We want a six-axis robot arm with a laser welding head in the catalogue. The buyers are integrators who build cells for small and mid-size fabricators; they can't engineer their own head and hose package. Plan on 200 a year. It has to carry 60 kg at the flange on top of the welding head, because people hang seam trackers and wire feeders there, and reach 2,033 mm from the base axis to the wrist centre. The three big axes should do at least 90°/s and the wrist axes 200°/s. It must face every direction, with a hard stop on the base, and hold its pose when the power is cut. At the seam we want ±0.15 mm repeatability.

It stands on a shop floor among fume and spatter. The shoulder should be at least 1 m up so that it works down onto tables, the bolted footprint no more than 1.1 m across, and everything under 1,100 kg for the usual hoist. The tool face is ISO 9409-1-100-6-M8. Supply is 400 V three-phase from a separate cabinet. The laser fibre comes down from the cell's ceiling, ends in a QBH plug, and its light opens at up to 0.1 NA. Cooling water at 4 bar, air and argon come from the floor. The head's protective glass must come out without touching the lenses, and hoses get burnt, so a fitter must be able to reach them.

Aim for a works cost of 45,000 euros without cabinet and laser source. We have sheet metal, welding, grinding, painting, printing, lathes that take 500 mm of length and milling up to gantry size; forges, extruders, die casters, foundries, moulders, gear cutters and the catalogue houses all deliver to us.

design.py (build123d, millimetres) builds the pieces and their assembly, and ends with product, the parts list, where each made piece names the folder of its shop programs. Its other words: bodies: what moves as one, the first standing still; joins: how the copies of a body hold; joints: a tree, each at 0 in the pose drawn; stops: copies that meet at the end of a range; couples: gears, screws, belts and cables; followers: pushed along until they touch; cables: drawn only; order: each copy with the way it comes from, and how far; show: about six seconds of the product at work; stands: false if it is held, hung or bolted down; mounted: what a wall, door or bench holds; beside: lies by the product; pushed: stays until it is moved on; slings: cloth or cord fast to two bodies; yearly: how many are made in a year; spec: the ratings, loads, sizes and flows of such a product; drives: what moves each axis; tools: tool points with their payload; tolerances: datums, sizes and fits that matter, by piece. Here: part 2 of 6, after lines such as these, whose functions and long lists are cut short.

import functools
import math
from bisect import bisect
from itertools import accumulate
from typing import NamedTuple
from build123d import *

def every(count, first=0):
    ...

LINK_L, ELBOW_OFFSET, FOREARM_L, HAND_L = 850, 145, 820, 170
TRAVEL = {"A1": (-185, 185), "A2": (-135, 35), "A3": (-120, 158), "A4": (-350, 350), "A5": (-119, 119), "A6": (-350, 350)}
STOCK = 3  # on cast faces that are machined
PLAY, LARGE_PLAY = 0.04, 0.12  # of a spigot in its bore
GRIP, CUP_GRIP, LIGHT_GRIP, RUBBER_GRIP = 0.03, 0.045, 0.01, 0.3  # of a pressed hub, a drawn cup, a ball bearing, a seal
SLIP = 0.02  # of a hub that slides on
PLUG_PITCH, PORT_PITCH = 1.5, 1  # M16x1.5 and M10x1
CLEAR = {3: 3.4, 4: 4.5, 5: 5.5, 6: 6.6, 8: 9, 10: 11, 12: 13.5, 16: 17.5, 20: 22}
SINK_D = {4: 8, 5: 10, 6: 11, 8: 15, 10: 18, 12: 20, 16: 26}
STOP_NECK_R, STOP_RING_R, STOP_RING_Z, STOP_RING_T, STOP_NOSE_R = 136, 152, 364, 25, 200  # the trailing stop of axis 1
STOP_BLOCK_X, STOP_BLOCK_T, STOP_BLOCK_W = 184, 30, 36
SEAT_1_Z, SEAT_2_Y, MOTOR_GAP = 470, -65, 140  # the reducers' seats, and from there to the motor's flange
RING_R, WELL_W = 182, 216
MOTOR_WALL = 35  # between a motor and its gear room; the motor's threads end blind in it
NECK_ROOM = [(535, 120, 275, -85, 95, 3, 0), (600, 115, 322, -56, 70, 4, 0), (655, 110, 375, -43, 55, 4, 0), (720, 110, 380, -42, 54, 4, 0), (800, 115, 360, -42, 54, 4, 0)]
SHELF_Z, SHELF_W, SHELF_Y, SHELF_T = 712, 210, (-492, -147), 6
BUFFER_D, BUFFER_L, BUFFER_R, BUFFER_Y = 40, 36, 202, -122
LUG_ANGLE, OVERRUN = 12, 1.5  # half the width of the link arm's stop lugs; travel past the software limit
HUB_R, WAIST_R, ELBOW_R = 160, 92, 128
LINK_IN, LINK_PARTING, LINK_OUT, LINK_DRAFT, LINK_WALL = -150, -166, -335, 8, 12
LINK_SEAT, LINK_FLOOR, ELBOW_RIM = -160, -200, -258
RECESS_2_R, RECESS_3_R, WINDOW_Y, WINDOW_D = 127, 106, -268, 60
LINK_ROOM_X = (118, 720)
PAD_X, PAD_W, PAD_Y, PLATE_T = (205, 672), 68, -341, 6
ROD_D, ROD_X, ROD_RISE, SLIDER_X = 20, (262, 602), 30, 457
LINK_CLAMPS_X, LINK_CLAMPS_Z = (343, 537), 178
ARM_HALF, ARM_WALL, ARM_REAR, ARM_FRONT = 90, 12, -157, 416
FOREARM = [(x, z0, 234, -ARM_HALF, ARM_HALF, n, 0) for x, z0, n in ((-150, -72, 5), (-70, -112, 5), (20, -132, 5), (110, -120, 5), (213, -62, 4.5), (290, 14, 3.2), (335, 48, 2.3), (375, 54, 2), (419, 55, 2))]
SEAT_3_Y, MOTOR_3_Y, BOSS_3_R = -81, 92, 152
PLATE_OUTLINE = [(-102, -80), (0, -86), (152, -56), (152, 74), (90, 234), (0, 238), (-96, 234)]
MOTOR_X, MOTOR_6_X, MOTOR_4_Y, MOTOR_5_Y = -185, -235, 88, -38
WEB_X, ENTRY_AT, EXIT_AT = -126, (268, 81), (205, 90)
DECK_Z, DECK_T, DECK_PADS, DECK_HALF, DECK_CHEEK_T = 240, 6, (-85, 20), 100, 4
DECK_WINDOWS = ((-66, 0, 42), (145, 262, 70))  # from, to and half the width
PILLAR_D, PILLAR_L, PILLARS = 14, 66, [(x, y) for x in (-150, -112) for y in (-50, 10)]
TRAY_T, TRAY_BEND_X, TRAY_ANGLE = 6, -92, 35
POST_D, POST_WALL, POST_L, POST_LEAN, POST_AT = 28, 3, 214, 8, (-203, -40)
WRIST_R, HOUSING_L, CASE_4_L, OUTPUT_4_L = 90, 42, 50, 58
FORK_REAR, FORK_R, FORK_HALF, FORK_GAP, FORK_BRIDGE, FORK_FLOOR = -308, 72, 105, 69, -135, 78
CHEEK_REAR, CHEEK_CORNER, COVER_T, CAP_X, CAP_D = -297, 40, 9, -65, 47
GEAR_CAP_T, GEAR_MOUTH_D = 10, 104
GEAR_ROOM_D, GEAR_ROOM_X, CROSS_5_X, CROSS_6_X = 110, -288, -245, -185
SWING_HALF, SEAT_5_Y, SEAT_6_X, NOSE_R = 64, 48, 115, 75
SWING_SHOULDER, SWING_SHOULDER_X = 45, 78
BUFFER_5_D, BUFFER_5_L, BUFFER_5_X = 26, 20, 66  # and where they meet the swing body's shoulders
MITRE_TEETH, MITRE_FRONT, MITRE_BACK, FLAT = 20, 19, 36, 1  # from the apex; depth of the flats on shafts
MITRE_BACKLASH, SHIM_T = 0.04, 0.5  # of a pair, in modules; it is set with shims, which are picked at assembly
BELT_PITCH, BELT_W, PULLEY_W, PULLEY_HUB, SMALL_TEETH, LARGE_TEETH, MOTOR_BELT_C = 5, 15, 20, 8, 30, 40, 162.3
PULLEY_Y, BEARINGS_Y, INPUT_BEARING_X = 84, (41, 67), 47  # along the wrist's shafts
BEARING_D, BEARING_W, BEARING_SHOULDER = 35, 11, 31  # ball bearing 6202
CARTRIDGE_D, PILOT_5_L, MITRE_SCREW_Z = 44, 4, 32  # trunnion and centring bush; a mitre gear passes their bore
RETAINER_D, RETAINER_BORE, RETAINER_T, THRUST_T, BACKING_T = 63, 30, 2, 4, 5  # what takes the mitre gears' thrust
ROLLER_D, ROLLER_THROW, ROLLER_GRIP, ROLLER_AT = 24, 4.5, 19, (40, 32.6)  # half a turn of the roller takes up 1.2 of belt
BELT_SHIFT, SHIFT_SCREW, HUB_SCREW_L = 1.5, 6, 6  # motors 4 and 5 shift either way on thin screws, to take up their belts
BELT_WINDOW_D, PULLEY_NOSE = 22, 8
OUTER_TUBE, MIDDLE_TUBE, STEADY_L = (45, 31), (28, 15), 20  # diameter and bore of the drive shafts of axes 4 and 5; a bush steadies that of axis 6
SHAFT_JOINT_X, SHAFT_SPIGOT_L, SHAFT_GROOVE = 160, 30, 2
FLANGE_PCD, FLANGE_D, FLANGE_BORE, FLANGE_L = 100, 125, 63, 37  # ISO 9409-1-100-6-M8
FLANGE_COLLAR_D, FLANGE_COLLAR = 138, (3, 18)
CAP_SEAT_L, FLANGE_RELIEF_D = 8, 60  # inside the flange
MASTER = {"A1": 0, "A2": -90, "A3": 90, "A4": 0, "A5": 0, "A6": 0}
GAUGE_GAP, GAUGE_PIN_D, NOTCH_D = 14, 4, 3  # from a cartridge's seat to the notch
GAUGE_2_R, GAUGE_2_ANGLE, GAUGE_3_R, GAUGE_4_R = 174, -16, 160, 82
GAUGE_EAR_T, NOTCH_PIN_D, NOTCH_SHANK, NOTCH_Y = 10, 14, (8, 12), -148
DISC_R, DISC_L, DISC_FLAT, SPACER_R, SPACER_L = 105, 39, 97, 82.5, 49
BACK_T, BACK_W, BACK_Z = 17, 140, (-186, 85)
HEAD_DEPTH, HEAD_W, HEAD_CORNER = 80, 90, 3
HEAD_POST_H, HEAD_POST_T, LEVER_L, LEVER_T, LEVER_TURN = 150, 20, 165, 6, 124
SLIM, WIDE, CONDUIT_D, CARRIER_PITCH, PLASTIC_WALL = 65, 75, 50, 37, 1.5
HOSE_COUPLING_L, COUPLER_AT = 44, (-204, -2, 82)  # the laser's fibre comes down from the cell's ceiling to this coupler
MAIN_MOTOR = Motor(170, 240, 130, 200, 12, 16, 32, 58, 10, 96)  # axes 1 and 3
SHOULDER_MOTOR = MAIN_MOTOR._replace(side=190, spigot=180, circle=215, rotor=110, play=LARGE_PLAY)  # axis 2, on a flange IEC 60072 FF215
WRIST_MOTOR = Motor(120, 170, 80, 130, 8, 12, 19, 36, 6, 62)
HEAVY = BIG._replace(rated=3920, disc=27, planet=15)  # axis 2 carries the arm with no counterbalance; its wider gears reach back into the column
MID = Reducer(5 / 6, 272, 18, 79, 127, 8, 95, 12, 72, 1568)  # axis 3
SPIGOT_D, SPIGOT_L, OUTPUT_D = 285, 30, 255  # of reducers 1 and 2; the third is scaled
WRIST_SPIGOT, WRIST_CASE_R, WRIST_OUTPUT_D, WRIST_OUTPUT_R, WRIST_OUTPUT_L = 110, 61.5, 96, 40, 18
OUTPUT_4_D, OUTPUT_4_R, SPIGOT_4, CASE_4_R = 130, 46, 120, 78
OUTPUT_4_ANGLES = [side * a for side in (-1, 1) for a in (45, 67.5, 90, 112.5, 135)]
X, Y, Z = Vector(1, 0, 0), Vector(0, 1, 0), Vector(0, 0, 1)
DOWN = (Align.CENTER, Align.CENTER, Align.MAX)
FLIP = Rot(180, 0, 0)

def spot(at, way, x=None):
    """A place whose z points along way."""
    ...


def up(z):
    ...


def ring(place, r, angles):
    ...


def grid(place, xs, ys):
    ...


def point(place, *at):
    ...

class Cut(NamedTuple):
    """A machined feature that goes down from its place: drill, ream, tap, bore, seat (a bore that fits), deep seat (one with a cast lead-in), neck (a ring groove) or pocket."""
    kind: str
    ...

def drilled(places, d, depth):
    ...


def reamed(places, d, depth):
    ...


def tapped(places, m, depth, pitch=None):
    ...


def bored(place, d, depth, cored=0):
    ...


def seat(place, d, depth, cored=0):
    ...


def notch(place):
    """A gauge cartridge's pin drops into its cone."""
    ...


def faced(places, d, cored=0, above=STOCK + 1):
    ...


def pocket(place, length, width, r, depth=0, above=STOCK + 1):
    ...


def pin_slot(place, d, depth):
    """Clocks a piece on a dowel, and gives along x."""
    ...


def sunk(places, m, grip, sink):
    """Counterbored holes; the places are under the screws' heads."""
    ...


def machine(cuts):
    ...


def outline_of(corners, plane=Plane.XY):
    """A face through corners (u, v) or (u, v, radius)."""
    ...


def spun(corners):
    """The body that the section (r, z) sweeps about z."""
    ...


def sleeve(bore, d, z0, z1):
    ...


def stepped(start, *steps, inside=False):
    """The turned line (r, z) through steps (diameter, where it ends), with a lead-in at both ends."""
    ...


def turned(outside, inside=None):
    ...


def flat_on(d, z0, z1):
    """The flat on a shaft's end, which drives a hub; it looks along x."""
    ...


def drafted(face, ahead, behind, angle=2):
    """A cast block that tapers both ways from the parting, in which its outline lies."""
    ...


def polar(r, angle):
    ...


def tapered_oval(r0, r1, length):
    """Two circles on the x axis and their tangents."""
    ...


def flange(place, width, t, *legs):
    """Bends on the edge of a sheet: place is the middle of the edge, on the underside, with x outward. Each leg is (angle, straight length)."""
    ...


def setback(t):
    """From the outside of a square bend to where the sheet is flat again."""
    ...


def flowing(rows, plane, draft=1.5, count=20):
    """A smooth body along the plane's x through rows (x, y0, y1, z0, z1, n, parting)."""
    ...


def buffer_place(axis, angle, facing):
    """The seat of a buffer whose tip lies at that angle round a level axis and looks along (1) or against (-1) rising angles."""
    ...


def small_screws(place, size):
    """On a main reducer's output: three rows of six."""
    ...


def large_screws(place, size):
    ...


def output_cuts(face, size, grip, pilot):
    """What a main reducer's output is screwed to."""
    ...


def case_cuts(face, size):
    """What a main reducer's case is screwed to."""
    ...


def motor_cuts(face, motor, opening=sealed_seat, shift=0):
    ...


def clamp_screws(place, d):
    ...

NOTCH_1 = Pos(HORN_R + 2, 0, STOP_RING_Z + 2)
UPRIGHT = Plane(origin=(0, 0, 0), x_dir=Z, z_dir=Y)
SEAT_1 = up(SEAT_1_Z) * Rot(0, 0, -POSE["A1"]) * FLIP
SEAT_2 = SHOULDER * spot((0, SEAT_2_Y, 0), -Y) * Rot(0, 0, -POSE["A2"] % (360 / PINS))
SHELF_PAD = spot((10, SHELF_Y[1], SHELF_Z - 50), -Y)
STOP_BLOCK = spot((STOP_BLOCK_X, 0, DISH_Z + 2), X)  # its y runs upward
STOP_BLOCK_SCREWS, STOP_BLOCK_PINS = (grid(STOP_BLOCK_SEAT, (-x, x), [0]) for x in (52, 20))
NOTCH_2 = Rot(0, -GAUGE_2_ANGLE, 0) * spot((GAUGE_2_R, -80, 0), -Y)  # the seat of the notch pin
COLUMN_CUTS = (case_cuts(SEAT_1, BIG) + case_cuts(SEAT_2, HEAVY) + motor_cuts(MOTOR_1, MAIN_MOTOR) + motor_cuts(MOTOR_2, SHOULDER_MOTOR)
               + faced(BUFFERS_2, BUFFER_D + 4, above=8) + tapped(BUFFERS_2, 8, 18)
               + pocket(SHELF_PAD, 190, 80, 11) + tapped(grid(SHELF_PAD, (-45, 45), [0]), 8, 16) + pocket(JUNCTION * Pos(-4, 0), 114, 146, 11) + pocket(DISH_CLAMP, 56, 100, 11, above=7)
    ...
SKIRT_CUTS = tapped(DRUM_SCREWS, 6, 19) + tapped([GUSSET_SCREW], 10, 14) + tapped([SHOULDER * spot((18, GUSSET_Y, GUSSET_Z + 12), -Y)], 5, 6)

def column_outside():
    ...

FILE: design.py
@functools.cache
def column_rooms():
    """The gear rooms, the motor's well and the hollow neck, each running on to the outside."""
    mouth, bore = SPIGOT_D / 2 - STOCK, MAIN_MOTOR.spigot / 2 - STOCK
    with BuildPart() as upright:
        add(SEAT_1 * spun([(0, 60), (mouth, 60), (mouth, -34), (128, -50, 10), (124, -MOTOR_GAP + MOTOR_WALL, 12), (bore, -MOTOR_GAP + MOTOR_WALL), (bore, -MOTOR_GAP - 20), (0, -MOTOR_GAP - 20)]))
        with BuildSketch(Plane.XY.offset(SEAT_1_Z + MOTOR_GAP + STOCK)):
            with Locations((-45, 0)):
                RectangleRounded(WELL_W + 90, WELL_W, 30)
        extrude(amount=290)
    bore = SHOULDER_MOTOR.spigot / 2 - STOCK
    with BuildPart() as level:
        add(SEAT_2 * spun([(0, 50), (mouth - 2, 50), (mouth, STOCK), (mouth, -36), (RING_R - 18, -46, 6), (RING_R - 18, -MOTOR_GAP + MOTOR_WALL, 12), (bore, -MOTOR_GAP + MOTOR_WALL), (bore, -MOTOR_GAP - STOCK),
                           (bore - 2, -MOTOR_GAP - 45), (0, -MOTOR_GAP - 45)]))
    with BuildPart() as neck:
        add(flowing(NECK_ROOM, UPRIGHT))
        add([SEAT_2 * sleeve(0, 2 * RING_R - 6, -200, 100), spun([(0, 500), (146, 500), (144, 620), (124, 640), (124, 900), (0, 900)])], mode=Mode.SUBTRACT)
        with BuildSketch(Plane.YZ.offset(250)):
            with Locations((0, 575)):
                Ellipse(38, 22)
        extrude(amount=140)
    return [upright.part, level.part, neck.part]


def make_column():
    with BuildPart() as column:
        add(column_outside())
        add(column_rooms(), mode=Mode.SUBTRACT)
        machine(COLUMN_CUTS + SKIRT_CUTS)
    return column.part


STOP_BLOCK_L, STOP_BLOCK_GRIP = STOP_BLOCK.position.Z - STOP_RING_Z - 4, 30
GAUGE_1 = STOP_BLOCK.inverse() * NOTCH_1 * spot((GAUGE_GAP, 0, 13), X)
STOP_BLOCK_CUTS = (bored(Pos(0, GAUGE_1.position.Y, STOP_BLOCK_T), 16, STOP_BLOCK_T - GAUGE_1.position.Z) + tapped([GAUGE_1], 8, GAUGE_GAP)
                   + drilled([p * FLIP for p in STOP_BLOCK_SCREWS], CLEAR[16], STOP_BLOCK_GRIP + 1) + reamed([STOP_BLOCK_PINS[0] * FLIP], 12, 16) + pin_slot(STOP_BLOCK_PINS[1] * FLIP, 12, 16))


def stop_block_outline():
    half = [(68, 0, 1), (68, -STOP_BLOCK_GRIP, 2), (31, -STOP_BLOCK_GRIP, 8), (STOP_BLOCK_W / 2, 28 - STOP_BLOCK_L, 20), (STOP_BLOCK_W / 2, -STOP_BLOCK_L, 2)]
    return outline_of(half + [(-u, v, r) for u, v, r in half[::-1]])


def make_stop_block():
    with BuildPart() as stop:
        extrude(stop_block_outline(), STOP_BLOCK_T)
        machine(STOP_BLOCK_CUTS)
    return stop.part


def notch_pin(foot):
    """It is pressed in, and brings the notch up to the link arm."""
    length = foot.position.Y - NOTCH_Y
    return stepped(-NOTCH_SHANK[1], (NOTCH_SHANK[0] + GRIP, 0), (NOTCH_PIN_D, length)), None, notch(up(length))


def make_shoulder_notch_pin():
    return lathed(*notch_pin(NOTCH_2))


SHELF = up(SHELF_Z - SHELF_T)
SHELF_CLAMPS = {SLIM: Pos(3, -432, SHELF_T), WIDE: Pos(-55, -326, SHELF_T)}
SHELF_SCREW, SHELF_HOLE = (spot((x, SHELF_Y[0], -20), -Y) for x in (51, 80))
SHELF_CUTS = tapped([p for d, place in SHELF_CLAMPS.items() for p in clamp_screws(place, d)], 6, SHELF_T + 3) + tapped([SHELF_SCREW], 10, SHELF_T + 3) + drilled([SHELF_HOLE], 5, SHELF_T + 1)


def make_shelf():
    back = setback(SHELF_T)
    near, far, side = SHELF_Y[0] + back, SHELF_Y[1] - back, SHELF_W / 2
    with BuildPart() as shelf:
        extrude(outline_of([(-side, near), (side, near), (side, far), (-side, far)]), SHELF_T)
        flange(Pos(0, near) * Rot(0, 0, -90), SHELF_W, SHELF_T, (-90, 24))
        flange(Pos(0, far) * Rot(0, 0, 90), SHELF_W, SHELF_T, (-90, 62))
        flange(Pos(side, (near + far) / 2), far - near, SHELF_T, (-90, 32))
        machine(drilled(grid(SHELF.inverse() * SHELF_PAD * up(SHELF_T), (-45, 45), [0]), CLEAR[8], SHELF_T) + SHELF_CUTS)
    return shelf.part


# ================================================================ link arm
HUB_2, HUB_3 = spot((0, LINK_SEAT, 0), Y), spot((LINK_L, LINK_SEAT, 0), Y)
LINK_PAD = spot((0, PAD_Y, 0), -Y)  # its y runs along the link's z
WINDOWS = [spot((RECESS_2_R + 3, WINDOW_Y, 0), -X), spot((LINK_L - RECESS_3_R - 3, WINDOW_Y, 0), X)]
HOLDERS = grid(Pos(), ROD_X, [0])
HOLDER_SCREWS = [p for place in HOLDERS for p in grid(place, [0], (-19, 19))]
PLATE_SCREWS = grid(Pos(), (PAD_X[0] + 16, PAD_X[1] - 16), (-15, 15))
NOTCH_3 = spot((0, -ARM_HALF - 2, GAUGE_3_R), -Y)  # the seat of the notch pin on the forearm
GAUGE_EARS = [(Pos(x, 0, 0), Rot(0, turn, 0) * foot * up(foot.position.Y - NOTCH_Y + GAUGE_GAP)) for x, turn, foot in ((0, -MASTER["A2"], NOTCH_2), (LINK_L, MASTER["A3"], NOTCH_3))]
LINK_GAUGES = [hub * ear for hub, ear in GAUGE_EARS]
HUB_FLOORS = [(hub * up(LINK_FLOOR - LINK_SEAT) * FLIP, size) for hub, size in ((HUB_2, HEAVY), (HUB_3, MID))]
LINK_CUTS = (faced([HUB_2 * up(10)], 2 * HUB_R + 10, OUTPUT_D - 12) + faced([HUB_3 * up(10)], 2 * ELBOW_R + 10, OUTPUT_D * MID.scale - 12)
             + output_cuts(HUB_2, HEAVY, LINK_SEAT - LINK_FLOOR, 10) + output_cuts(HUB_3, MID, LINK_SEAT - LINK_FLOOR, 10)
             + [cut for floor, size in HUB_FLOORS for cut in faced(small_screws(floor, size), SINK_D[size.small], above=2) + faced(large_screws(floor, size), SINK_D[size.large], above=2)]
             + pocket(LINK_PAD * Pos(sum(PAD_X) / 2, 0), PAD_X[1] - PAD_X[0] + 24, PAD_W + 24, 11) + faced(LINK_GAUGES, SINK_D[10], above=10))
PAD_CUTS = tapped([LINK_PAD * p for p in HOLDER_SCREWS + PLATE_SCREWS] + LINK_GAUGES, 8, 17)


def link_flank(inset):
    """The link seen from the side, inset from its skin."""
    return Plane.XZ.offset(-LINK_PARTING) * tapered_oval(HUB_R - inset, WAIST_R - inset, LINK_L)


@functools.cache
def link_outside():
    with BuildPart() as link:
        extrude(link_flank(0), LINK_PARTING - LINK_OUT + 5, taper=LINK_DRAFT)
        with BuildSketch(mode=Mode.PRIVATE) as back:  # the outer face falls away to both hubs
            with BuildLine():
                crown = Line((200, LINK_OUT), (640, LINK_OUT))
                low = TangentArc(crown @ 0, (-170, -226), tangent=(-1, 0))
                high = TangentArc(crown @ 1, (950, -190), tangent=(1, 0))
                Polyline(low @ 1, (-170, 0), (950, 0), high @ 1)
            make_face()
        extrude(back.sketch, 200, both=True, mode=Mode.INTERSECT)
        fillet([e for e in link.edges() if e.bounding_box().max.Y < LINK_PARTING - 5], 18)
        extrude(link_flank(0), LINK_PARTING - LINK_IN, taper=LINK_DRAFT)
        fillet(link.faces().sort_by(Axis.Y)[-1].edges(), 6)
        add(HUB_2 * spun([(0, 0), (HUB_R - 10, 0), (HUB_R - 12, 10 + STOCK), (0, 10 + STOCK)]))
        add(HUB_3 * spun([(0, ELBOW_RIM - LINK_SEAT), (ELBOW_R - 4, ELBOW_RIM - LINK_SEAT, 6), (ELBOW_R, LINK_PARTING - LINK_SEAT), (ELBOW_R - 1, 10 + STOCK), (0, 10 + STOCK)]))
        with BuildSketch(Plane.XZ.offset(-LINK_OUT - 6)):
            with Locations((sum(PAD_X) / 2, 0)):
                RectangleRounded(PAD_X[1] - PAD_X[0] + 4, PAD_W + 4, 12)
        extrude(amount=LINK_OUT - PAD_Y + 6 + STOCK, taper=LINK_DRAFT)
        for hub, ear in GAUGE_EARS:
            x, _, z = ear.position
            r, outward = math.hypot(x, z), Rot(0, -math.degrees(math.atan2(z, x)), 0)
            drafted(hub * outward * outline_of([(r - 42, -32), (r + 15, -13, 11), (r + 15, 13, 11), (r - 42, 32)], Plane.XZ.offset(-LINK_PARTING)), 4, LINK_IN - LINK_PARTING - 1, 3)
        for axis, inner in ((Pos(), GAUGE_2_R + NOTCH_PIN_D), (Pos(LINK_L, 0, 0) * Rot(0, 180, 0), BUFFER_R - 22)):  # the lugs that meet the buffers
            corners = [(*polar(r, a), 6) for r, a in ((inner, -LUG_ANGLE), (BUFFER_R + 24, -LUG_ANGLE), (BUFFER_R + 24, LUG_ANGLE), (inner, LUG_ANGLE))]
            extrude(axis * outline_of(corners, Plane.XZ.offset(-LINK_IN)), -42, taper=1.5)
        for hub, size in ((HUB_2, HEAVY), (HUB_3, MID)):
            r = OUTPUT_D * size.scale / 2 - STOCK
            add(hub * spun([(0, STOCK), (r - 2, STOCK), (r, 20), (0, 20)]), mode=Mode.SUBTRACT)
    return link.part


@functools.cache
def link_rooms():
    """The hollow, the two recesses and the windows between them, through which the harness runs."""
    with BuildPart() as room:
        extrude(Pos(0, LINK_IN - LINK_PARTING - LINK_WALL, 0) * link_flank(LINK_WALL), LINK_IN - LINK_OUT - 2 * LINK_WALL - 2, taper=LINK_DRAFT)
        with Locations((LINK_ROOM_X[0], 0, 0)):
            Box(LINK_ROOM_X[1] - LINK_ROOM_X[0], 800, 400, align=(Align.MIN, Align.CENTER, Align.CENTER), mode=Mode.INTERSECT)
        fillet(room.edges(), 12)
        add(HUB_2 * sleeve(0, 2 * (RECESS_2_R + 24), -200, 0), mode=Mode.SUBTRACT)
        floor, rim = LINK_FLOOR - LINK_SEAT - 2, -70
        for hub, r in ((HUB_2, RECESS_2_R), (HUB_3, RECESS_3_R)):
            add(hub * spun([(0, floor + 5), (0.42 * r, floor + 5), (0.45 * r, floor), (r, floor, 3), (r, rim), (r - 3, -200), (0, -200)]))
        add([window * sleeve(0, WINDOW_D, -30, 20) for window in WINDOWS])
    return [room.part]


def make_link_arm():
    with BuildPart() as link:
        add(link_outside())
        add(link_rooms(), mode=Mode.SUBTRACT)
        machine(LINK_CUTS + PAD_CUTS)
    return link.part


LINK_CLAMPS = grid(up(PLATE_T), LINK_CLAMPS_X, [LINK_CLAMPS_Z])
CARRIER_PLATE_CUTS = tapped([p for place in LINK_CLAMPS for p in clamp_screws(place, WIDE)], 6, PLATE_T + 3)


def make_carrier_plate():
    (a, b), edge, half = LINK_CLAMPS_X, LINK_CLAMPS_Z, PAD_W / 2
    with BuildPart() as plate:
        extrude(outline_of([(PAD_X[0], -half, 6), (PAD_X[1], -half, 6), (PAD_X[1], half, 6), (b + 50, half + 10, 10), (b + 16, edge - 60, 10), (b + 16, edge + 56, 6), (b - 16, edge + 56, 6), (b - 16, edge, 6),
                            (a + 16, edge, 6), (a + 16, edge + 56, 6), (a - 16, edge + 56, 6), (a - 16, edge, 6), (PAD_X[0], 56, 6)]), PLATE_T)
        machine(drilled([p * up(PLATE_T) for p in HOLDER_SCREWS + PLATE_SCREWS], CLEAR[8], PLATE_T) + CARRIER_PLATE_CUTS)
    return plate.part


def block(size, cuts):
    """A block that stands on z = 0; size is length, width, height and corner radius."""
    with BuildPart() as piece:
        with BuildSketch():
            RectangleRounded(*size[:2], size[3])
        extrude(amount=size[2])
        machine(cuts)
    return piece.part


HOLDER_SIZE, HOLDER_GRIP = (34, 58, 48, 6), 40
HOLDER_CUTS = (sunk(grid(up(HOLDER_GRIP), [0], (-19, 19)), 8, HOLDER_GRIP, HOLDER_SIZE[2] - HOLDER_GRIP) + reamed([spot((HOLDER_SIZE[0] / 2, 0, ROD_RISE), X)], ROD_D + 0.1, HOLDER_SIZE[0] + 1)
               + tapped([up(HOLDER_SIZE[2])], 6, 12))
SLIDER_SIZE, SLIDER_AXIS = (70, 104, 48, 12), 18
SLIDER_CLAMP = Pos(0, 0, SLIDER_SIZE[2]) * Rot(0, 0, 24)
SLIDER_ROD_Y = -24
SLIDER_SCREWS = [spot((x, -SLIDER_SIZE[1] / 2, SLIDER_AXIS), -Y) for x in (-15, 15)]
SLIDER_CUTS = (reamed([spot((SLIDER_SIZE[0] / 2, SLIDER_ROD_Y, SLIDER_AXIS), X)], ROD_D + 0.1, SLIDER_SIZE[0] + 1) + tapped(clamp_screws(SLIDER_CLAMP, SLIM), 6, 12)
               + tapped(SLIDER_SCREWS, 6, 22))
GUIDE_ROD_L = ROD_X[1] - ROD_X[0] + 64


def make_rod_holder():
    return block(HOLDER_SIZE, HOLDER_CUTS)


def make_rod_slider():
    return block(SLIDER_SIZE, SLIDER_CUTS)


def make_guide_rod():
    with BuildPart() as rod:
        Cylinder(ROD_D / 2, GUIDE_ROD_L)
    return rod.part


# ================================================================ forearm
def along_arm(x, way=X):
    return spot((x, 0, ELBOW_OFFSET), way)


def belt_motor(y):
    return spot((MOTOR_X, y, ELBOW_OFFSET - math.sqrt(MOTOR_BELT_C ** 2 - y ** 2)), -X, Z if y > 0 else Y)


SEAT_3 = spot((0, SEAT_3_Y, 0), -Y)
MOTOR_3 = spot((0, MOTOR_3_Y, 0), Y, Z)
MOTOR_4, MOTOR_5, MOTOR_6 = belt_motor(MOTOR_4_Y), belt_motor(MOTOR_5_Y), spot((MOTOR_6_X, 0, ELBOW_OFFSET), -X, Z)
BUFFERS_3 = [buffer_place(Pos(), TRAVEL["A3"][0] + 180 - LUG_ANGLE - OVERRUN, 1), buffer_place(Pos(), TRAVEL["A3"][1] - 180 + LUG_ANGLE + OVERRUN, -1)]
ENTRY, EXIT = spot((ENTRY_AT[0], -ARM_HALF - 2, ENTRY_AT[1]), -Y), spot((EXIT_AT[0], ARM_HALF + 2, EXIT_AT[1]), Y, -X)
REAR_SCREWS = [spot((ARM_REAR, y, z), -X) for y, z in ((-80, 72), (-80, 200), (0, 222), (76, 200), (105, 110), (50, -62))]
REAR_PINS = [spot((ARM_REAR, y, z), -X) for y, z in ((-80, 140), (85, 155))]
DECK_SCREWS = grid(up(DECK_Z), DECK_PADS, (-36, 36))
FOREARM_PLUGS = grid(MOTOR_3, (-99, 99), [0])
SPARE_THREADS = [spot((310, -ARM_HALF + 4, 169), -Y), spot((339, -ARM_HALF + 18, 92), -Y)]
BELT_WINDOWS = [spot((WEB_X - 14, 149, MOTOR_4.position.Z), Y), spot(((ARM_REAR + MOTOR_X) / 2, MOTOR_5_Y, -80), -Z)]


def belt_window(place):
    """Through it a belt is guided onto its motor's pulley, and its tension is measured."""
    return pocket(place, 60, 50, 11, above=7) + seat(place, BELT_WINDOW_D, 7) + drilled([place], BELT_WINDOW_D - 2, 36)


FOREARM_CUTS = (case_cuts(SEAT_3, MID) + motor_cuts(MOTOR_3, MAIN_MOTOR) + faced(FOREARM_PLUGS, 26) + tapped(FOREARM_PLUGS, 16, 35, PLUG_PITCH)
                + faced([along_arm(ARM_FRONT)], 2 * WRIST_R + 10, 70) + seat(along_arm(ARM_FRONT), 80, 8, 74) + tapped(ring(along_arm(ARM_FRONT), CASE_4_R - 3, every(8)), 8, 20)
                + pocket(spot((ARM_REAR, 25, 76), -X), 280, 350, 11) + tapped(REAR_SCREWS, 8, 17) + reamed(REAR_PINS, 8, 11) + seat(along_arm(WEB_X, -X), 52, 7, 42) + bored(along_arm(WEB_X + 7, -X), 48, 12, 42)
                + faced(BUFFERS_3, BUFFER_D + 4, above=8) + tapped(BUFFERS_3, 8, 18)
                + faced([ENTRY], 90) + bored(ENTRY, WINDOW_D, 26) + pocket(EXIT, 130, 160, 11) + bored(EXIT, 50, 26) + tapped(grid(EXIT, [-38], (-50, 50)), 6, 9)
                + [cut for x in DECK_PADS for cut in pocket(Pos(x, 0, DECK_Z), 60, 140, 11, above=6)] + tapped(DECK_SCREWS, 8, 17)
                + faced(SPARE_THREADS, 16, above=12) + tapped(SPARE_THREADS, 8, 9) + faced([NOTCH_3], 26) + reamed([NOTCH_3], NOTCH_SHANK[0], NOTCH_SHANK[1] + 0.5) + belt_window(BELT_WINDOWS[0]))


def belt_room(plane):
    """The outline round the four pulleys, on a plane whose x is the arm's y."""
    corners = [(-32, ELBOW_OFFSET + 40, 26), (MOTOR_5_Y - 38, -48, 28), (MOTOR_4_Y + 60, -20, 28), (26, ELBOW_OFFSET + 40, 26)]
    return outline_of(corners, plane)


@functools.cache
def forearm_outside():
    with BuildPart() as arm:
        extrude(outline_of([(y, z, 16) for y, z in PLATE_OUTLINE], Plane.YZ.offset(ARM_REAR - STOCK)), 17)  # flange for the belt housing
        add(flowing(FOREARM, Plane.XZ, count=24))
        add(spot((0, 0, 0), -Y) * spun([(0, ARM_HALF + 4), (BOSS_3_R - 3, ARM_HALF + 4, 4), (BOSS_3_R, 0), (BOSS_3_R - 8, -MOTOR_3_Y - STOCK, 12), (0, -MOTOR_3_Y - STOCK)]))  # elbow barrel
        corners = [point(place, u, 0, 7) for place, us in zip(BUFFERS_3, ((-32, 28), (28, -32))) for u in us]
        extrude(outline_of([(p.X, p.Z, 9) for p in corners], Plane.XZ), 144, taper=1.5)  # the buffers' block
        lean = Plane(Pos(WEB_X + ARM_WALL + 2, 0, 0) * Rot(0, 0, 2) * Plane.YZ.location)
        extrude(Face(belt_room(lean).outer_wire().offset_2d(10)), 34, dir=-lean.z_dir)  # the blister that shuts the belt room round motor 4's pulley
        add(BELT_WINDOWS[0] * spun([(0, -62), (19.5, -62), (17, STOCK), (0, STOCK)]))
        add(NOTCH_3 * spun([(0, -12), (20, -12), (16, STOCK), (0, STOCK)]))
        add(ENTRY * spun([(0, -30), (42, -30), (38, STOCK), (0, STOCK)]))
        extrude(EXIT * up(-30) * outline_of([(-54, -68, 14), (54, -68, 14), (54, 68, 14), (-54, 68, 14)]), 30 + STOCK, taper=5)
        for x in DECK_PADS:
            drafted(outline_of([(x - 18, 205), (x + 18, 205), (x + 18, DECK_Z + STOCK, 4), (x - 18, DECK_Z + STOCK, 4)], Plane.XZ), 54, 54, 1.2)
    return arm.part

@functools.cache
def forearm_rooms():
    """The shafts' tunnel with the belt room behind it, and the gear room of axis 3."""
    mouth, bore, deep = SPIGOT_D * MID.scale / 2 - STOCK, MAIN_MOTOR.spigot / 2 - STOCK, SEAT_3_Y - MOTOR_3_Y
    rows = [(x, z0 + 1.3 * ARM_WALL, z1 - ARM_WALL - 3, y0 + ARM_WALL, y1 - ARM_WALL, n, mid) for x, z0, z1, y0, y1, n, mid in FOREARM[1:-1]]
    with BuildPart() as tunnel:
        add(flowing([(WEB_X + 18, -72, *rows[0][2:]), *rows], Plane.XZ))
        add(SEAT_3 * spun([(0, 20), (142, 20), (142, -34), (114, -50), (114, deep - 20), (0, deep - 20)]), mode=Mode.SUBTRACT)
        add(NOTCH_3 * spun([(0, -22), (16, -22), (24, 0), (0, 0)]), mode=Mode.SUBTRACT)
        with Locations((0, 0, -30)):
            Box(280, 200, 120, align=DOWN, mode=Mode.SUBTRACT)
        add([along_arm(0) * sleeve(0, 74, 360, ARM_FRONT + 50), along_arm(0) * sleeve(0, 42, WEB_X - 5, WEB_X + 25)])
        extrude(belt_room(Plane.YZ.offset(WEB_X)), -60)
    with BuildPart() as gears:
        add(SEAT_3 * spun([(0, 55), (mouth - 2, 55), (mouth, 13), (mouth, -28), (100, -42, 8), (100, deep + 30, 12), (bore, deep + 30), (bore, deep - STOCK), (bore - 2, deep - 45), (0, deep - 45)]))
    return [tunnel.part, gears.part]


def make_forearm():
    with BuildPart() as arm:
        add(forearm_outside())
        add(forearm_rooms(), mode=Mode.SUBTRACT)
        machine(FOREARM_CUTS)
    return arm.part


def make_elbow_notch_pin():
    return lathed(*notch_pin(NOTCH_3))


HOUSING_GRIP = ARM_REAR - MOTOR_X
BELT_5_WAY = spot((ARM_REAR, 0, ELBOW_OFFSET), X, MOTOR_5.position - along_arm(MOTOR_X).position) * Pos(MOTOR_BELT_C / 2, 0)
BELT_HOUSING_CUTS = (pocket(spot((ARM_REAR, 25, 76), X), 280, 350, 11) + pocket(BELT_5_WAY, MOTOR_BELT_C + 78, 78, 38, 21, 0)
                     + reamed([REAR_PINS[0] * FLIP], 8, 11) + pin_slot(REAR_PINS[1] * FLIP, 8, 11) + sunk([p * up(18) for p in REAR_SCREWS], 8, 18 + STOCK, HOUSING_GRIP + STOCK - 18)
                     + motor_cuts(MOTOR_6, WRIST_MOTOR, seat) + [cut for face in (MOTOR_4, MOTOR_5) for cut in motor_cuts(face, WRIST_MOTOR, bored, BELT_SHIFT)] + belt_window(BELT_WINDOWS[1]))


@functools.cache
def belt_housing_casting():
    parting = Plane.YZ.offset(ARM_REAR + STOCK)
    with BuildPart() as housing:
        extrude(outline_of([(y, z, 16) for y, z in PLATE_OUTLINE], parting), -HOUSING_GRIP - 2 * STOCK, taper=1.5)
        with BuildSketch(Plane.YZ.offset(MOTOR_X)):  # the lantern round the coupling of axis 6
            with Locations((0, ELBOW_OFFSET)):
                RectangleRounded(WRIST_MOTOR.side + 4, WRIST_MOTOR.side + 4, 14)
        extrude(amount=MOTOR_6_X - MOTOR_X - STOCK, taper=2)
        for face in (MOTOR_4, MOTOR_5, MOTOR_6):
            r = WRIST_MOTOR.spigot / 2 - STOCK
            add(face * spun([(0, STOCK), (r, STOCK), (r - 2.5, -90), (0, -90)]), mode=Mode.SUBTRACT)
    return housing.part


def make_belt_housing():
    with BuildPart() as housing:
        add(belt_housing_casting())
        machine(BELT_HOUSING_CUTS)
    return housing.part


def lathed(outside, inside, cuts):
    with BuildPart() as piece:
        turned(outside, inside)
        if cuts:
            machine(cuts)
    return piece.part


# The three drive shafts lie one within the next; z is the forearm's x
MITRE_5_X, MITRE_6_X = FOREARM_L + CROSS_5_X, FOREARM_L + CROSS_6_X
OUTPUT_4_X = ARM_FRONT + HOUSING_L + OUTPUT_4_L
INPUT_SEAL_X, INPUT_SEAL_W = ARM_FRONT + HOUSING_L - 13, 7
NOSE_X = MITRE_6_X - MITRE_BACK - THRUST_T  # the middle shaft carries the inner one right up to its gear
NEEDLES_X, STEADY_X = (NOSE_X - 50, NOSE_X - 10), SHAFT_JOINT_X + STEADY_L
PULLEY_4_X, PULLEY_5_X, COUPLING_L, THRUST_WASHER_T = -156, -178, 42, 1.5
COUPLING_X = PULLEY_5_X - THRUST_WASHER_T - LARGE_PLAY - COUPLING_L
OUTER_SHAFT = (stepped(PULLEY_4_X, (40, WEB_X + 7), (OUTER_TUBE[0], ARM_FRONT - 5), (40, 498)), stepped(PULLEY_4_X, (32, PULLEY_4_X + 12), (OUTER_TUBE[1], 498), inside=True),
               flat_on(40, PULLEY_4_X - 6, PULLEY_4_X + 28) + flat_on(40, 458, 504))
MIDDLE_SHAFT = (stepped(PULLEY_5_X, (25, PULLEY_4_X + 14), (MIDDLE_TUBE[0], OUTPUT_4_X + BACKING_T), (25, MITRE_5_X - MITRE_BACK), (24, MITRE_5_X - MITRE_FRONT), (21.8, NOSE_X)),
                stepped(PULLEY_5_X, (MIDDLE_TUBE[1], NEEDLES_X[0]), (16, NOSE_X), inside=True),
                flat_on(25, PULLEY_5_X - 6, PULLEY_5_X + PULLEY_W) + flat_on(24, MITRE_5_X - MITRE_BACK, MITRE_5_X - MITRE_FRONT + 6))
INNER_SHAFT = (0, 12, COUPLING_X + 24, MITRE_6_X - MITRE_FRONT)
INNER_SHAFT_CUTS = flat_on(12, COUPLING_X + 18, COUPLING_X + COUPLING_L) + flat_on(12, MITRE_6_X - MITRE_BACK, MITRE_6_X - MITRE_FRONT + 6)


def shaft_half(shaft, tube, front):
    """The front half's spigot is shrunk into the rear half, and the groove between them is welded; the lathe takes 500"""
    outside, inside, flats = shaft
    r, bore, fit, z = tube[0] / 2, tube[1] / 2, round(sum(tube) / 2) / 2, SHAFT_JOINT_X
    if front:
        spigot = stepped(z - SHAFT_SPIGOT_L, (2 * fit + SLIP, z))[:2] + [(fit + SLIP / 2, z), (r - SHAFT_GROOVE, z), (r, z + SHAFT_GROOVE)]
        return spigot + [p for p in outside if p[1] > z], [(bore, z - SHAFT_SPIGOT_L)] + [p for p in inside if p[1] > z], flats[1:]
    socket = [(bore, z - SHAFT_SPIGOT_L - 1), (fit, z - SHAFT_SPIGOT_L - 1), (fit, z - 0.3), (fit + 0.3, z)]
    return [p for p in outside if p[1] < z] + [(r, z - SHAFT_GROOVE), (r - SHAFT_GROOVE, z)], [p for p in inside if p[1] < z] + socket, flats[:1]


OUTER_REAR, OUTER_FRONT, MIDDLE_REAR, MIDDLE_FRONT = (shaft_half(shaft, tube, front) for shaft, tube in ((OUTER_SHAFT, OUTER_TUBE), (MIDDLE_SHAFT, MIDDLE_TUBE)) for front in (False, True))


def make_outer_rear_end():
    return lathed(*OUTER_REAR)


def make_outer_front_end():
    return lathed(*OUTER_FRONT)


def make_middle_rear_end():
    return lathed(*MIDDLE_REAR)


def make_middle_front_end():
    return lathed(*MIDDLE_FRONT)


def make_inner_shaft():
    with BuildPart() as shaft:
        add(sleeve(*INNER_SHAFT))
        machine(INNER_SHAFT_CUTS)
    return shaft.part


# ---------------------------------------------------------------- equipment above the elbow
VALVE_BOX, STAR_KNOB = Pos(82, 0, DECK_T), Pos(36, -92) * FLIP
DECK_CUTS = tapped(grid(up(DECK_T), *zip(*PILLARS[::3])) + grid(VALVE_BOX, [0], (-55, 55)) + [up(DECK_T) * STAR_KNOB * FLIP], 6, DECK_T + 3)


def make_deck():
    with BuildPart() as deck:
        half = [(-165, 66, 8), (100, 66, 8), (135, DECK_HALF), (285, DECK_HALF)]
        extrude(outline_of(half + [(x, -y, *r) for x, y, *r in half[::-1]]), DECK_T)
        extrude(Pos(STAR_KNOB.position) * Rot(0, 0, 90) * tapered_oval(10, 14, 40), DECK_T)
        for x0, x1, y in DECK_WINDOWS:
            extrude(outline_of([(x0, -y, 15), (x1, -y, 15), (x1, y, 15), (x0, y, 15)]), DECK_T, mode=Mode.SUBTRACT)
        machine(drilled([p * up(DECK_T - DECK_Z) for p in DECK_SCREWS], CLEAR[8], DECK_T) + DECK_CUTS)
    return deck.part


def make_deck_cheek():
    with BuildPart() as cheek:
        extrude(outline_of([(135, 236, 4), (175, 236, 10), (260, 172, 6), (292, 174, 6), (286, 256, 10), (205, 346, 10), (142, 344, 6)]), DECK_CHEEK_T)
    return cheek.part


TRAY = up(DECK_Z + DECK_T + PILLAR_L)
TRAY_CLAMP = Pos(TRAY_BEND_X, -92, setback(TRAY_T)) * Rot(0, -TRAY_ANGLE, 0) * Pos(52, 0, -setback(TRAY_T)) * Rot(0, 0, 40) * FLIP
STAND = Pos(-191, 80, TRAY_T) * spot((0, 0, 0), Y, -X)
STAND_SCREWS = grid(up(TRAY_T), (-203, -179), [112])
COUPLER, COUPLER_SCREWS = Pos(*COUPLER_AT[:2], TRAY_T), grid(Pos(), (-14, 14), [0])
POST_FOOT = Pos(POST_AT[0] + 13, POST_AT[1] - POST_D / 2 - 16, TRAY_T)
TRAY_CUTS = tapped([*clamp_screws(TRAY_CLAMP, SLIM), *STAND_SCREWS, *(COUPLER * p for p in COUPLER_SCREWS), POST_FOOT], 6, TRAY_T + 3)


def make_upper_tray():
    with BuildPart() as sheet:
        extrude(outline_of([(-230, -144, 8), (TRAY_BEND_X, -144), (TRAY_BEND_X, -40), (TRAY_BEND_X - 6, -40), (TRAY_BEND_X - 6, 128, 8), (-230, 128, 8)]), TRAY_T)
        flange(Pos(TRAY_BEND_X, -92), 104, TRAY_T, (TRAY_ANGLE, 92))
        machine(drilled([Pos(x, y, TRAY_T) for x, y in PILLARS], CLEAR[6], TRAY_T) + TRAY_CUTS)
    return sheet.part


def mitred_tube(d, wall, length, mitre):
    """Along z from 0, where it is cut aslant."""
    with BuildPart() as tube:
        add(sleeve(d - 2 * wall, d, -d, length))
        split(bisect_by=Plane(Rot(0, mitre, 0)))
    return tube.part


def make_elbow_post():
    return mitred_tube(POST_D, POST_WALL, POST_L, POST_LEAN)


POST_PLATE_CUTS = tapped(clamp_screws(up(TRAY_T), WIDE), 6, TRAY_T + 3)


def make_post_plate():
    return block((40, WIDE + 34, TRAY_T, 6), drilled([up(TRAY_T)], 6, TRAY_T) + POST_PLATE_CUTS)  # the middle hole vents the post


CONNECTOR = Pos(22, 170) * FLIP * Rot(0, 0, 8)
STAND_CUTS = tapped(grid(CONNECTOR, [0], (-32, 32)), 6, TRAY_T + 3)


def make_connector_stand():
    low = setback(TRAY_T)
    with BuildPart() as stand:
        extrude(outline_of([(-24, low), (24, low), (24, 40, 10), (52, 252, 6), (6, 258, 6), (-24, 40, 10)]), TRAY_T)
        flange(Pos(0, low) * Rot(0, 0, -90), 48, TRAY_T, (90, 32))
        machine(drilled([STAND.inverse() * p * up(TRAY_T) for p in STAND_SCREWS], 7, TRAY_T) + STAND_CUTS)
    return stand.part


# ================================================================ wrist
def across(x, y):
    """On a line across the fork, looking outward."""
    return spot((x, y, 0), Y if y > 0 else -Y)


HOUSING_SCREWS, CASE_4_ANGLES = ring(up(HOUSING_L - 10), CASE_4_R - 3, every(8)), every(8, 22.5)
WRIST_HOUSING = (stepped(-5, (80 - PLAY, 0), (2 * WRIST_R, HOUSING_L)), stepped(-5, (52, 2), (48, HOUSING_L - 13), (62, HOUSING_L - 6), (SPIGOT_4, HOUSING_L), inside=True),
                 sunk(HOUSING_SCREWS, 8, HOUSING_L - 10, 10) + tapped(ring(up(HOUSING_L), CASE_4_R, CASE_4_ANGLES), 8, 18))


def make_wrist_housing():
    return lathed(*WRIST_HOUSING)


FORK_SEAT = spot((OUTPUT_4_X - FOREARM_L, 0, 0), -X)
CROSS_SHAFTS = {5: across(CROSS_5_X, 1) * up(-1), 6: across(CROSS_6_X, -1) * up(-1)}
COVER_SCREWS = grid(Pos(), (-231, -161, -91, -21), (-60, 60)) + grid(Pos(), [-285], (-30, 30)) + ring(Pos(), 60, (-55, 0, 55))
TRUNNION_R = 26
RETAINER_SCREWS = ring(up(FORK_FLOOR), TRUNNION_R, every(6))
ROLLERS = [place * Pos(*ROLLER_AT, FORK_FLOOR) for place in CROSS_SHAFTS.values()]
FORK_PLUG, AXIS_5 = spot((-215, 0, -FORK_R + 2), -Z), spot((0, 0, 0), Y)
BUFFERS_5 = [Rot(0, way * (TRAVEL["A5"][1] + OVERRUN), 0) * Pos(BUFFER_5_X, 0, -way * (SWING_SHOULDER + BUFFER_5_D / 2)) * across(0, side * FORK_FLOOR) for way in (-1, 1) for side in (-1, 1)]
GAUGE_4 = spot((ARM_FRONT + HOUSING_L + CASE_4_L - FOREARM_L + GAUGE_GAP, 0, GAUGE_4_R), X)
GAUGE_5 = across(CAP_X, -SWING_HALF - GAUGE_GAP)  # behind the cover's cap
FORK_CUTS = (faced([spot((FORK_REAR, 0, 0), -X)], 2 * WRIST_R + 10) + seat(spot((FORK_REAR, 0, 0), -X), OUTPUT_4_D, OUTPUT_4_X - FOREARM_L - FORK_REAR)
             + bored(FORK_SEAT, 60.4, BACKING_T) + seat(FORK_SEAT * up(-BACKING_T), 37, 7) + bored(FORK_SEAT * up(-BACKING_T - 7), 33, 5)
             + drilled(ring(FORK_SEAT, OUTPUT_4_R, OUTPUT_4_ANGLES), CLEAR[8], 17)
             + [cut for side in (-1, 1) for cut in pocket(across(-112, side * FORK_HALF), 400, 170, 11) + pocket(across(-113, side * FORK_HALF), 328, 102, 50, FORK_HALF - FORK_FLOOR, 0)
                + tapped([across(0, side * FORK_HALF) * p for p in COVER_SCREWS], 5, 11)]
             + [cut for place in CROSS_SHAFTS.values() for cut in seat(place * up(FORK_FLOOR), BEARING_D, FORK_FLOOR - BEARINGS_Y[0]) + bored(place * up(BEARINGS_Y[0]), BEARING_SHOULDER, 5)]
             + tapped([place * p for place in (*CROSS_SHAFTS.values(), AXIS_5) for p in RETAINER_SCREWS[::2]], 4, 14) + tapped(ROLLERS, 5, 13)
             + seat(across(0, -FORK_FLOOR), 78, 10) + bored(across(0, 10 - FORK_FLOOR), 72, 6) + seat(across(0, FORK_FLOOR), CARTRIDGE_D, 16)
             + drilled(ring(across(0, FORK_FLOOR), WRIST_OUTPUT_R, every(12, 15)), CLEAR[6], 16) + drilled(BUFFERS_5, CLEAR[8], FORK_FLOOR - FORK_GAP + 2)
             + [cut for way in (Z, -Z) for cut in pocket(spot((0, SEAT_5_Y + WRIST_OUTPUT_L - 12, 0), way), 134, 24, 11, 0.5, 54)]
             + [Cut("deep seat", spot((FORK_BRIDGE, 0, 0), X), GEAR_ROOM_D, GEAR_CAP_T, GEAR_MOUTH_D)]
             + pocket(Pos(point(GAUGE_4, 0, -6.5, 25)), 50, 21, 4.5, above=15) + tapped([GAUGE_4 * up(-GAUGE_EAR_T) * FLIP, GAUGE_5], 8, GAUGE_EAR_T + 3)
             + faced([FORK_PLUG], 26, above=6) + tapped([FORK_PLUG], 16, 21, PLUG_PITCH))


def cheek_outline(grow=0):
    r = FORK_R + grow
    return outline_of([(CHEEK_REAR - grow, -r, CHEEK_CORNER), (r, -r, r - 0.5), (r, r, r - 0.5), (CHEEK_REAR - grow, r, CHEEK_CORNER)])


@functools.cache
def fork_outside():
    with BuildPart() as fork:
        drafted(Plane.XZ * cheek_outline(2.5), FORK_HALF + STOCK, FORK_HALF + STOCK, 1.3)
        add(spot((FORK_REAR, 0, 0), X) * spun([(0, -STOCK), (WRIST_R - 1, -STOCK), (WRIST_R - 1, 14, 10), (FORK_R - 4, 75), (0, 75)]))
        for side in (-1, 1):  # the belts' pockets
            with BuildSketch(across(-113, side * (FORK_HALF + STOCK))):
                SlotOverall(322, 96)
            extrude(amount=FORK_FLOOR - FORK_HALF, taper=3, mode=Mode.SUBTRACT)
    return fork.part


@functools.cache
def fork_rooms():
    """The gap for the swing body, with its scoops, and the room of the mitre gears."""
    with BuildPart() as room:
        extrude(outline_of([(FORK_BRIDGE, -FORK_GAP, 12), (110, -FORK_GAP), (110, FORK_GAP), (FORK_BRIDGE, FORK_GAP, 12)]), 100, both=True)
        add([spot((FORK_BRIDGE + 30, 0, 0), way) * spun([(0, 60), (30, 60), (80, 77), (0, 77)]) for way in (Z, -Z)])
        r, mouth, rib = GEAR_ROOM_D / 2, GEAR_MOUTH_D / 2, FORK_BRIDGE - GEAR_CAP_T - 5
        add(spot((0, 0, 0), X) * spun([(0, GEAR_ROOM_X), (r, GEAR_ROOM_X), (r, rib - 3), (mouth, rib), (mouth, FORK_BRIDGE - 4.5), (r + 1.5, FORK_BRIDGE), (r + 1.5, FORK_BRIDGE + 5), (0, FORK_BRIDGE + 5)]))
        add([place * sleeve(0, 48, BEARINGS_Y[0] - 3, 60) for place in CROSS_SHAFTS.values()], mode=Mode.SUBTRACT)
        add([across(0, FORK_GAP) * sleeve(0, 100, -6, 1), across(0, -FORK_GAP) * sleeve(0, 100, -3.5, 1)], mode=Mode.SUBTRACT)
    return [room.part]


def make_fork():
    with BuildPart() as fork:
        add(fork_outside())
        add(fork_rooms(), mode=Mode.SUBTRACT)
        machine(FORK_CUTS)
    return fork.part


COVER_GRIP, COVER_EDGE, COVER_SKIN = 3.5, 5, 3
COVER_POCKETS = [cut for x, size in ((-184, (180, 102)), (-3, (64, 76))) for cut in pocket(Pos(x, 0) * FLIP, *size, 20, COVER_T - COVER_SKIN, 0)]  # they save weight
COVER_CUTS = sunk([p * up(COVER_GRIP) for p in COVER_SCREWS], 5, COVER_GRIP, COVER_T - COVER_GRIP) + seat(Pos(CAP_X, 0, COVER_T), CAP_D, COVER_T + 0.5) + COVER_POCKETS


def make_side_cover():
    with BuildPart() as cover:
        extrude(cheek_outline(), COVER_T)
        fillet(cover.faces().sort_by(Axis.Z)[-1].edges(), COVER_EDGE)
        machine(COVER_CUTS)
    return cover.part


SEAT_5, SEAT_6, TRUNNION_SEAT = across(0, SEAT_5_Y), spot((SEAT_6_X, 0, 0), X), across(0, -SWING_HALF)
NIPPLE, SWING_PLUG = spot((66, 0, -63), -Z), spot((-FORK_R + 3, -10, 0), -X)  # grease goes in at the nipple and out at the plug
GAUGE_6_X, GAUGE_SEAT_X = HAND_L - FLANGE_L + sum(FLANGE_COLLAR) / 2, 109
GAUGE_HOLDER = spot(((GAUGE_6_X + GAUGE_SEAT_X) / 2, FLANGE_COLLAR_D / 2 + GAUGE_GAP - GAUGE_EAR_T, 0), Y)
GAUGE_HOLDER_SIZE = (GAUGE_6_X - GAUGE_SEAT_X + 15.5, 24, GAUGE_EAR_T, 4)
GAUGE_6, GAUGE_HOLDER_SCREWS = Pos((GAUGE_6_X - GAUGE_SEAT_X) / 2, 0, GAUGE_EAR_T), grid(Pos(), [(GAUGE_SEAT_X - GAUGE_6_X) / 2], (-6, 6))
GAUGE_HOLDER_CUTS = tapped([GAUGE_6], 8, GAUGE_EAR_T + 2.5) + drilled([p * up(GAUGE_EAR_T) for p in GAUGE_HOLDER_SCREWS], CLEAR[4], GAUGE_EAR_T + 1)
INPUT_SEAT = spot((INPUT_BEARING_X + BEARING_W, 0, 0), X)
SWING_CUTS = ([cut for face, rim in ((SEAT_5, 14), (SEAT_6, 8)) for cut in faced([face * up(rim)], 150 if rim > 8 else 160, 100, 5) + bored(face * up(rim), 134, rim, 100) + seat(face, WRIST_SPIGOT, 25, 0 if rim > 8 else 100)
               + tapped(ring(face, WRIST_CASE_R, every(12, 15)), 5, 13)]
              + faced([TRUNNION_SEAT], 150) + seat(TRUNNION_SEAT, CARTRIDGE_D, 22) + tapped(ring(TRUNNION_SEAT, TRUNNION_R, every(6)), 4, 12) + notch(GAUGE_5 * up(-GAUGE_GAP))
              + bored(INPUT_SEAT * up(14), 60, 14) + seat(INPUT_SEAT, BEARING_D, BEARING_W) + bored(INPUT_SEAT * up(-BEARING_W), BEARING_SHOULDER, 7) + drilled([INPUT_SEAT * Pos(0, -24)], 6, 22)
              + faced([NIPPLE, SWING_PLUG], 26, above=5) + tapped([NIPPLE], 8, 11) + drilled([NIPPLE], 6, 36) + tapped([SWING_PLUG], 16, 15, PLUG_PITCH) + drilled([SWING_PLUG], 10, 42)
              + pocket(GAUGE_HOLDER, 70, 50, 11) + tapped([GAUGE_HOLDER * p for p in GAUGE_HOLDER_SCREWS], 4, 12))


@functools.cache
def swing_outside():
    with BuildPart() as swing:
        add(spot((0, 0, 0), Y) * spun([(0, -SWING_HALF - STOCK), (FORK_R - 1, -SWING_HALF - STOCK), (FORK_R + 1, 0), (FORK_R - 1, SWING_HALF + 1), (0, SWING_HALF + 1)]))
        add(spot((0, 0, 0), X) * spun([(0, 20), (60, 20), (68, 92), (NOSE_R, 105), (NOSE_R, SEAT_6_X + 8 + STOCK), (0, SEAT_6_X + 8 + STOCK)]))
        half = SWING_SHOULDER + 1  # at the parting
        drafted(outline_of([(20, -half), (SWING_SHOULDER_X, -half, 4), (SWING_SHOULDER_X, half, 4), (20, half)], Plane.XZ), SWING_HALF - 1, SWING_HALF - 3, 1.2)
    return swing.part


def swing_rooms():
    """For the reducers and the mitre gears."""
    with BuildPart() as gears:
        add(SEAT_5 * spun([(0, -22), (50, -22), (52, 17), (50, 50), (0, 50)]))
        extrude(SEAT_5 * up(-22) * outline_of([(-30, -30, 12), (44, -30, 12), (44, 30, 12), (-30, 30, 12)]), -70, taper=2)
    return [gears.part, spot((0, 0, 0), X) * spun([(0, 72), (36, 72), (50, 86), (50, 150), (0, 150)])]


def make_swing_body():
    with BuildPart() as swing:
        add(swing_outside())
        add(swing_rooms(), mode=Mode.SUBTRACT)
        machine(SWING_CUTS)
    return swing.part


def make_gauge_holder():
    return block(GAUGE_HOLDER_SIZE, GAUGE_HOLDER_CUTS)


# Shafts of the wrist; z runs from the apex of the mitre gears
SHAFT_END, PILOT_5_Y, SHIM_SEAT = PULLEY_Y + PULLEY_W, SEAT_5_Y + WRIST_OUTPUT_L - PILOT_5_L, MITRE_BACK + SHIM_T
CROSS_SHAFT = (stepped(MITRE_FRONT, (12, SHIM_SEAT), (15, BEARINGS_Y[0] + BEARING_W), (19, BEARINGS_Y[1]), (15, PULLEY_Y), (14, SHAFT_END)), None,
               flat_on(12, MITRE_FRONT - 6, SHIM_SEAT) + flat_on(14, PULLEY_Y, SHAFT_END + 6))
INPUT_5_SHAFT = (stepped(SEAT_5_Y - 22, (14, SEAT_5_Y + 12), (19, BEARINGS_Y[1]), (15, PULLEY_Y), (14, SHAFT_END)), None,
                 flat_on(14, SEAT_5_Y - 28, SEAT_5_Y + 12) + flat_on(14, PULLEY_Y, SHAFT_END + 6))
INPUT_6_SHAFT = (stepped(MITRE_FRONT, (12, SHIM_SEAT), (15, INPUT_BEARING_X + BEARING_W), (19, SEAT_6_X - 22), (14, SEAT_6_X + 10)), None,
                 flat_on(12, MITRE_FRONT - 6, SHIM_SEAT) + flat_on(14, SEAT_6_X - 22, SEAT_6_X + 16))
TRUNNION = (stepped(BEARINGS_Y[0] - 3, (CARTRIDGE_D - SLIP, SWING_HALF), (65, FORK_FLOOR - 10), (60, FORK_FLOOR)),
            stepped(BEARINGS_Y[0] - 3, (BEARING_SHOULDER, BEARINGS_Y[0]), (BEARING_D, FORK_FLOOR), inside=True), drilled(RETAINER_SCREWS, CLEAR[4], FORK_FLOOR - SWING_HALF + 0.5))
# It passes through the fork's cheek into the output of reducer 5, and so sets that in line with the trunnion
CENTRING_BUSH = (stepped(PILOT_5_Y, (CARTRIDGE_D - SLIP, FORK_FLOOR)), stepped(PILOT_5_Y, (BEARING_SHOULDER, BEARINGS_Y[1]), (BEARING_D, FORK_FLOOR), inside=True), [])


def make_cross_shaft():
    return lathed(*CROSS_SHAFT)


def make_axis_5_input_shaft():
    return lathed(*INPUT_5_SHAFT)


def make_axis_6_input_shaft():
    return lathed(*INPUT_6_SHAFT)


def make_trunnion():
    return lathed(*TRUNNION)


def make_centring_bush():
    return lathed(*CENTRING_BUSH)


def make_bearing_retainer():
    with BuildPart() as retainer:
        with BuildSketch():
            Circle(RETAINER_D / 2)
            Circle(RETAINER_BORE / 2, mode=Mode.SUBTRACT)
        extrude(amount=RETAINER_T)
        machine(drilled([p * up(RETAINER_T - FORK_FLOOR) for p in RETAINER_SCREWS], CLEAR[4], RETAINER_T))
    return retainer.part


def flange_screws(z):
    return ring(up(z), FLANGE_PCD / 2, every(6))


FLANGE_PIN = Pos(0, FLANGE_PCD / 2)
FLANGE_FIXING = ring(up(11), WRIST_OUTPUT_R, every(12, 15))
FLANGE_NOTCH = spot((FLANGE_COLLAR_D / 2, 0, sum(FLANGE_COLLAR) / 2), X)
FLANGE_MARK = reamed([Rot(0, 0, 150) * FLANGE_NOTCH], 8, 5)  # takes a hook spanner
TOOL_FLANGE = (stepped(-3, (112, FLANGE_COLLAR[0]), (FLANGE_COLLAR_D, FLANGE_COLLAR[1]), (FLANGE_D, FLANGE_L)),
               [*stepped(-3, (WRIST_OUTPUT_D, 0), (CAP_D, CAP_SEAT_L), inside=True), (FLANGE_RELIEF_D / 2, CAP_SEAT_L), *stepped(CAP_SEAT_L, (FLANGE_RELIEF_D, FLANGE_L - 8), (FLANGE_BORE, FLANGE_L), inside=True)[2:]],
               sunk(FLANGE_FIXING, 6, 11, FLANGE_L - 11) + tapped(flange_screws(FLANGE_L), 8, 14) + reamed([FLANGE_PIN * up(FLANGE_L)], 8, 11) + notch(FLANGE_NOTCH))
FLANGE_FITS = [(FLANGE_D, FLANGE_L - 8, "h8"), (FLANGE_BORE, FLANGE_L - 4, "H7"), (WRIST_OUTPUT_D, -1.5, "H7")]


def make_tool_flange():
    outside, inside, cuts = TOOL_FLANGE
    return lathed(outside, inside, cuts + FLANGE_MARK)


# ================================================================ head
BACK_SCREWS = grid(Pos(), (-58, 58), (-30, 30))
HEAD_POST = spot((0, DISC_FLAT, DISC_L - HEAD_POST_T / 2), Y, Z)
HEAD_POST_SCREWS, THUMB_SCREW = grid(Pos(), [0], (-28, 28)), spot((-33, DISC_FLAT, 11), Y)
GEAR_PAD = spot((DISC_FLAT, 0, 22), X)  # seam trackers and wire feeders are screwed on here, as the head covers the tool face
ADAPTER_DISC = (stepped(-6, (FLANGE_BORE - PLAY, 0), (FLANGE_D, 5), (2 * DISC_R - 1, DISC_L - HEAD_POST_T), (2 * DISC_R, DISC_L)), stepped(-6, (45, DISC_L - 8), (FLANGE_BORE, DISC_L), inside=True),
                sunk(flange_screws(18), 8, 18, DISC_L - 18) + pin_slot(FLANGE_PIN * Rot(0, 0, 90) * FLIP, 8, 11) + tapped(ring(up(DISC_L), 69, every(6)), 8, 18)
                + [cut for place in ring(up(DISC_L), 57, every(6, 30)) for cut in bored(place, 40, 27)]  # they save weight
                + pocket(GEAR_PAD, 110, 70, 11, above=9) + tapped(grid(GEAR_PAD, (-28, 28), (-8, 8)), 8, 16)
                + pocket(spot((0, DISC_FLAT, DISC_L / 2), Y), 110, 70, 11, above=9) + tapped([HEAD_POST * p for p in HEAD_POST_SCREWS], 6, 14) + tapped([THUMB_SCREW], 4, 10))
SPACER_SCREWS = ring(up(24), 69, every(6))
SPACER_DRUM = (stepped(-6, (FLANGE_BORE - PLAY, 0), (2 * SPACER_R, SPACER_L - 9), (2 * SPACER_R - 5, SPACER_L)), stepped(-6, (45, 10), (112, SPACER_L), inside=True),
               sunk(SPACER_SCREWS, 8, 24, SPACER_L - 24) + tapped([p * up(SPACER_L) for p in BACK_SCREWS], 8, 18))


def make_adapter_disc():
    return lathed(*ADAPTER_DISC)


def make_spacer_drum():
    return lathed(*SPACER_DRUM)


BEAM_X = DISC_L + SPACER_L + BACK_T + HEAD_DEPTH / 2
BACK_MIDDLE = sum(BACK_Z) / 2
BACK_SIZE = (BACK_W, BACK_Z[1] - BACK_Z[0], BACK_T, 12)
BODY_ROWS, FOCUS_ROWS = (-65, 65), (-160, -115)  # heights of the screws through the back plate
HEAD_SCREWS = [p * FLIP for p in grid(Pos(0, -BACK_MIDDLE, 7), (-33, 33), BODY_ROWS + FOCUS_ROWS)]
POINTER_SEAT = Pos(0, BACK_Z[0] + 8 - BACK_MIDDLE) * FLIP
